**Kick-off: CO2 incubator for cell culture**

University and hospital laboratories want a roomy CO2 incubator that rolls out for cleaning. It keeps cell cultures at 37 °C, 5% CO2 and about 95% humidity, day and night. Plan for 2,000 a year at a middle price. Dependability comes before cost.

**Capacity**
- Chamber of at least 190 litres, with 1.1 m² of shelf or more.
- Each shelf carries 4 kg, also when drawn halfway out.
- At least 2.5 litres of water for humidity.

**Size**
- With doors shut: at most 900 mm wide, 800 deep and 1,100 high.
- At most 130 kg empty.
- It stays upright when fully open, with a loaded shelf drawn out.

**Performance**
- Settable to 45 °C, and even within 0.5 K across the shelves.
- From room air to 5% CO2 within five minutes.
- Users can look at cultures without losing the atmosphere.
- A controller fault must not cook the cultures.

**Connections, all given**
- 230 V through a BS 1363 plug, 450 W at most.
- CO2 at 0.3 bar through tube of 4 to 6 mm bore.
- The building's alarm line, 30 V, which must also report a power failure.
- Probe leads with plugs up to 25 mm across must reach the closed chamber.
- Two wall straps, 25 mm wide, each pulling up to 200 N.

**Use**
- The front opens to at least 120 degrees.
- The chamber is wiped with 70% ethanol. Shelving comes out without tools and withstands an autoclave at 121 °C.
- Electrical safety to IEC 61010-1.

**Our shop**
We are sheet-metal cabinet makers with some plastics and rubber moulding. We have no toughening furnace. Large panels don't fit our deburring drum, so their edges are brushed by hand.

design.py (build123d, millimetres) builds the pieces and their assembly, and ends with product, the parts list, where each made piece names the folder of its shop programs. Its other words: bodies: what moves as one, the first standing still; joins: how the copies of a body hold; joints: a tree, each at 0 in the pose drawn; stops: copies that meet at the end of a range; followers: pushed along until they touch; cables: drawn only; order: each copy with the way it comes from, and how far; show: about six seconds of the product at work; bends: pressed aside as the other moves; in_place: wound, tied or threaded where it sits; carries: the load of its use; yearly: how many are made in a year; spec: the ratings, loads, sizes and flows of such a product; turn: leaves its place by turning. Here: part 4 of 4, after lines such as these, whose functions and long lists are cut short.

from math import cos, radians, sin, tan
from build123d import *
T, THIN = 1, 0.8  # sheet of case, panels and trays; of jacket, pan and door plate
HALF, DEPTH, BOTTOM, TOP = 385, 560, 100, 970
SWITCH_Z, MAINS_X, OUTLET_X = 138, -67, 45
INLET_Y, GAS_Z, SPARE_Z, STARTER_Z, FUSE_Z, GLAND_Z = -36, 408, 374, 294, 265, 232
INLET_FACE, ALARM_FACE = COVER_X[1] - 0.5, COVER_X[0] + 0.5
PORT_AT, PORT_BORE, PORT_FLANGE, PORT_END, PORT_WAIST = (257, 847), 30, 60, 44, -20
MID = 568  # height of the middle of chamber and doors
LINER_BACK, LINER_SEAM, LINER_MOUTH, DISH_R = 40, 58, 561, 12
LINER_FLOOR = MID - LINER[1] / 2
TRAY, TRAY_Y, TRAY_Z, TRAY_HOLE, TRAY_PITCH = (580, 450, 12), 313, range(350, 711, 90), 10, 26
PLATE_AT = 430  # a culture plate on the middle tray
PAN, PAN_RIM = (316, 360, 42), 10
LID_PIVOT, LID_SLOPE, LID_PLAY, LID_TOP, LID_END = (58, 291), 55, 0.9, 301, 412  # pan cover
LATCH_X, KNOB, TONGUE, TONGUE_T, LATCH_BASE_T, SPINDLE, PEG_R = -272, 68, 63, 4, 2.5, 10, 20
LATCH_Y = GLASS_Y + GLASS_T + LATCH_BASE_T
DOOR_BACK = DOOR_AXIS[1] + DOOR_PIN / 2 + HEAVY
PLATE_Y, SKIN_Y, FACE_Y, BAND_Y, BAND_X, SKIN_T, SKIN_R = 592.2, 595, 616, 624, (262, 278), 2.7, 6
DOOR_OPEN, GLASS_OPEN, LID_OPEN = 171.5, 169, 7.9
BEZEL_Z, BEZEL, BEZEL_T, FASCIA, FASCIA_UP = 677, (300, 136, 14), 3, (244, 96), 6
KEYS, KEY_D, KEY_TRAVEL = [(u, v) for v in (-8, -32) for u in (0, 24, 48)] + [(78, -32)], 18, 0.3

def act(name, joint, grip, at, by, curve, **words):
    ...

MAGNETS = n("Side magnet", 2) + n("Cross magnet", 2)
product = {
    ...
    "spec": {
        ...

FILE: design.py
        "acts": [
            act("hose on barb", None, "Nipple-1", (INLET_FACE + 12, INLET_Y, GAS_Z), ["the hose's stretch over two barbs"], [[0, 0], [12, 5], [17, 30], [22, 45], [27, 40]], mate="PVC hose, 5 mm bore"),
            act("switch on", "mains", "Rocker-1", (MAINS_X, DEPTH + 4.8, SWITCH_Z + 11.5), ["the bought switch's snap spring"], [[0, 20], [6, 60], [8, 0], [16, -30]]),
            act("key press", "key 1", "Key-1", (-KEYS[0][0], FACE_Y + FASCIA_UP, BEZEL_Z + KEYS[0][1]), ["the bought switch's snap dome, and the film over it"], [[0, 0.5], [0.15, 3], [0.25, 2.2], [KEY_TRAVEL, 4]]),
            act("door", "door", "Door stile-1", (8 - HALF, DOOR_BACK, MID), [*MAGNETS, ["Door hinge pin-1", "Door hinge post-1"], ["Door hinge pin-2", "Door hinge post-2"]], [[0, 35], [0.2, 12], [0.6, 3], [2, 0.6], [110, 0.5]]),
            act("turn the latch", "latch", "Latch knob-1", (LATCH_X - 17, LATCH_Y + TONGUE_T + 5, MID), [["Latch knob-1", "Keeper-1"], ["Latch seal-1", "Latch knob-1"], "the gasket's push of 8 N, which holds the tongue on the keeper"], [[0, 210], [2, 220], [20, 80], [90, 80]]),
            act("swing the glass", "glass", "Latch knob-1", (LATCH_X - 17, LATCH_Y + TONGUE_T + 5, MID), [["Glass hinge pin-1", "Glass hinge wing-1"], ["Glass hinge pin-2", "Glass hinge wing-2"], "the gasket's tack"], [[0, 2], [0.5, 0.3], [100, 0.2]]),
            act("drawer", "tray 3", "Tray-3", (0, TRAY_Y + (TRAY[1] - T) / 2, TRAY_Z[2] + T - TRAY[2]), [["Tray-3", "Tray support-3"], ["Tray-3", "Tray support-8"]], [[0, 8], [5, 6], [225, 6]]),
            act("lift", "plate", "Culture plate-1", (0, PLATE_AT, TRAY_Z[2] + 8), ["its weight"], [[0, 0.6], [40, 0.6]]),
            act("raise the pan cover", "pan cover", "Pan cover-1", (0, LID_END - T / 2, LID_TOP - 30), [["Pan cover-1", "Hanger pin-9"], ["Pan cover-1", "Hanger pin-10"]], [[0, 7], [LID_OPEN, 7]]),
            act("draw the pan", "pan", "Water pan-1", (0, LINER_BACK + PAN[1] - PAN_RIM - 0.5, LINER_FLOOR + PAN[2] - 5), [["Water pan-1", "Liner-1"]], [[0, 4], [5, 3], [300, 3]]),
            act("pull the port cap", "port cap", "Port cap-1", (PORT_AT[0], -5, PORT_AT[1]), [["Port cap-1", "Access port-1"]], [[0, 45], [1, 40], [6, 28], [8, 0], [12, 0]]),
        ],
    },
}
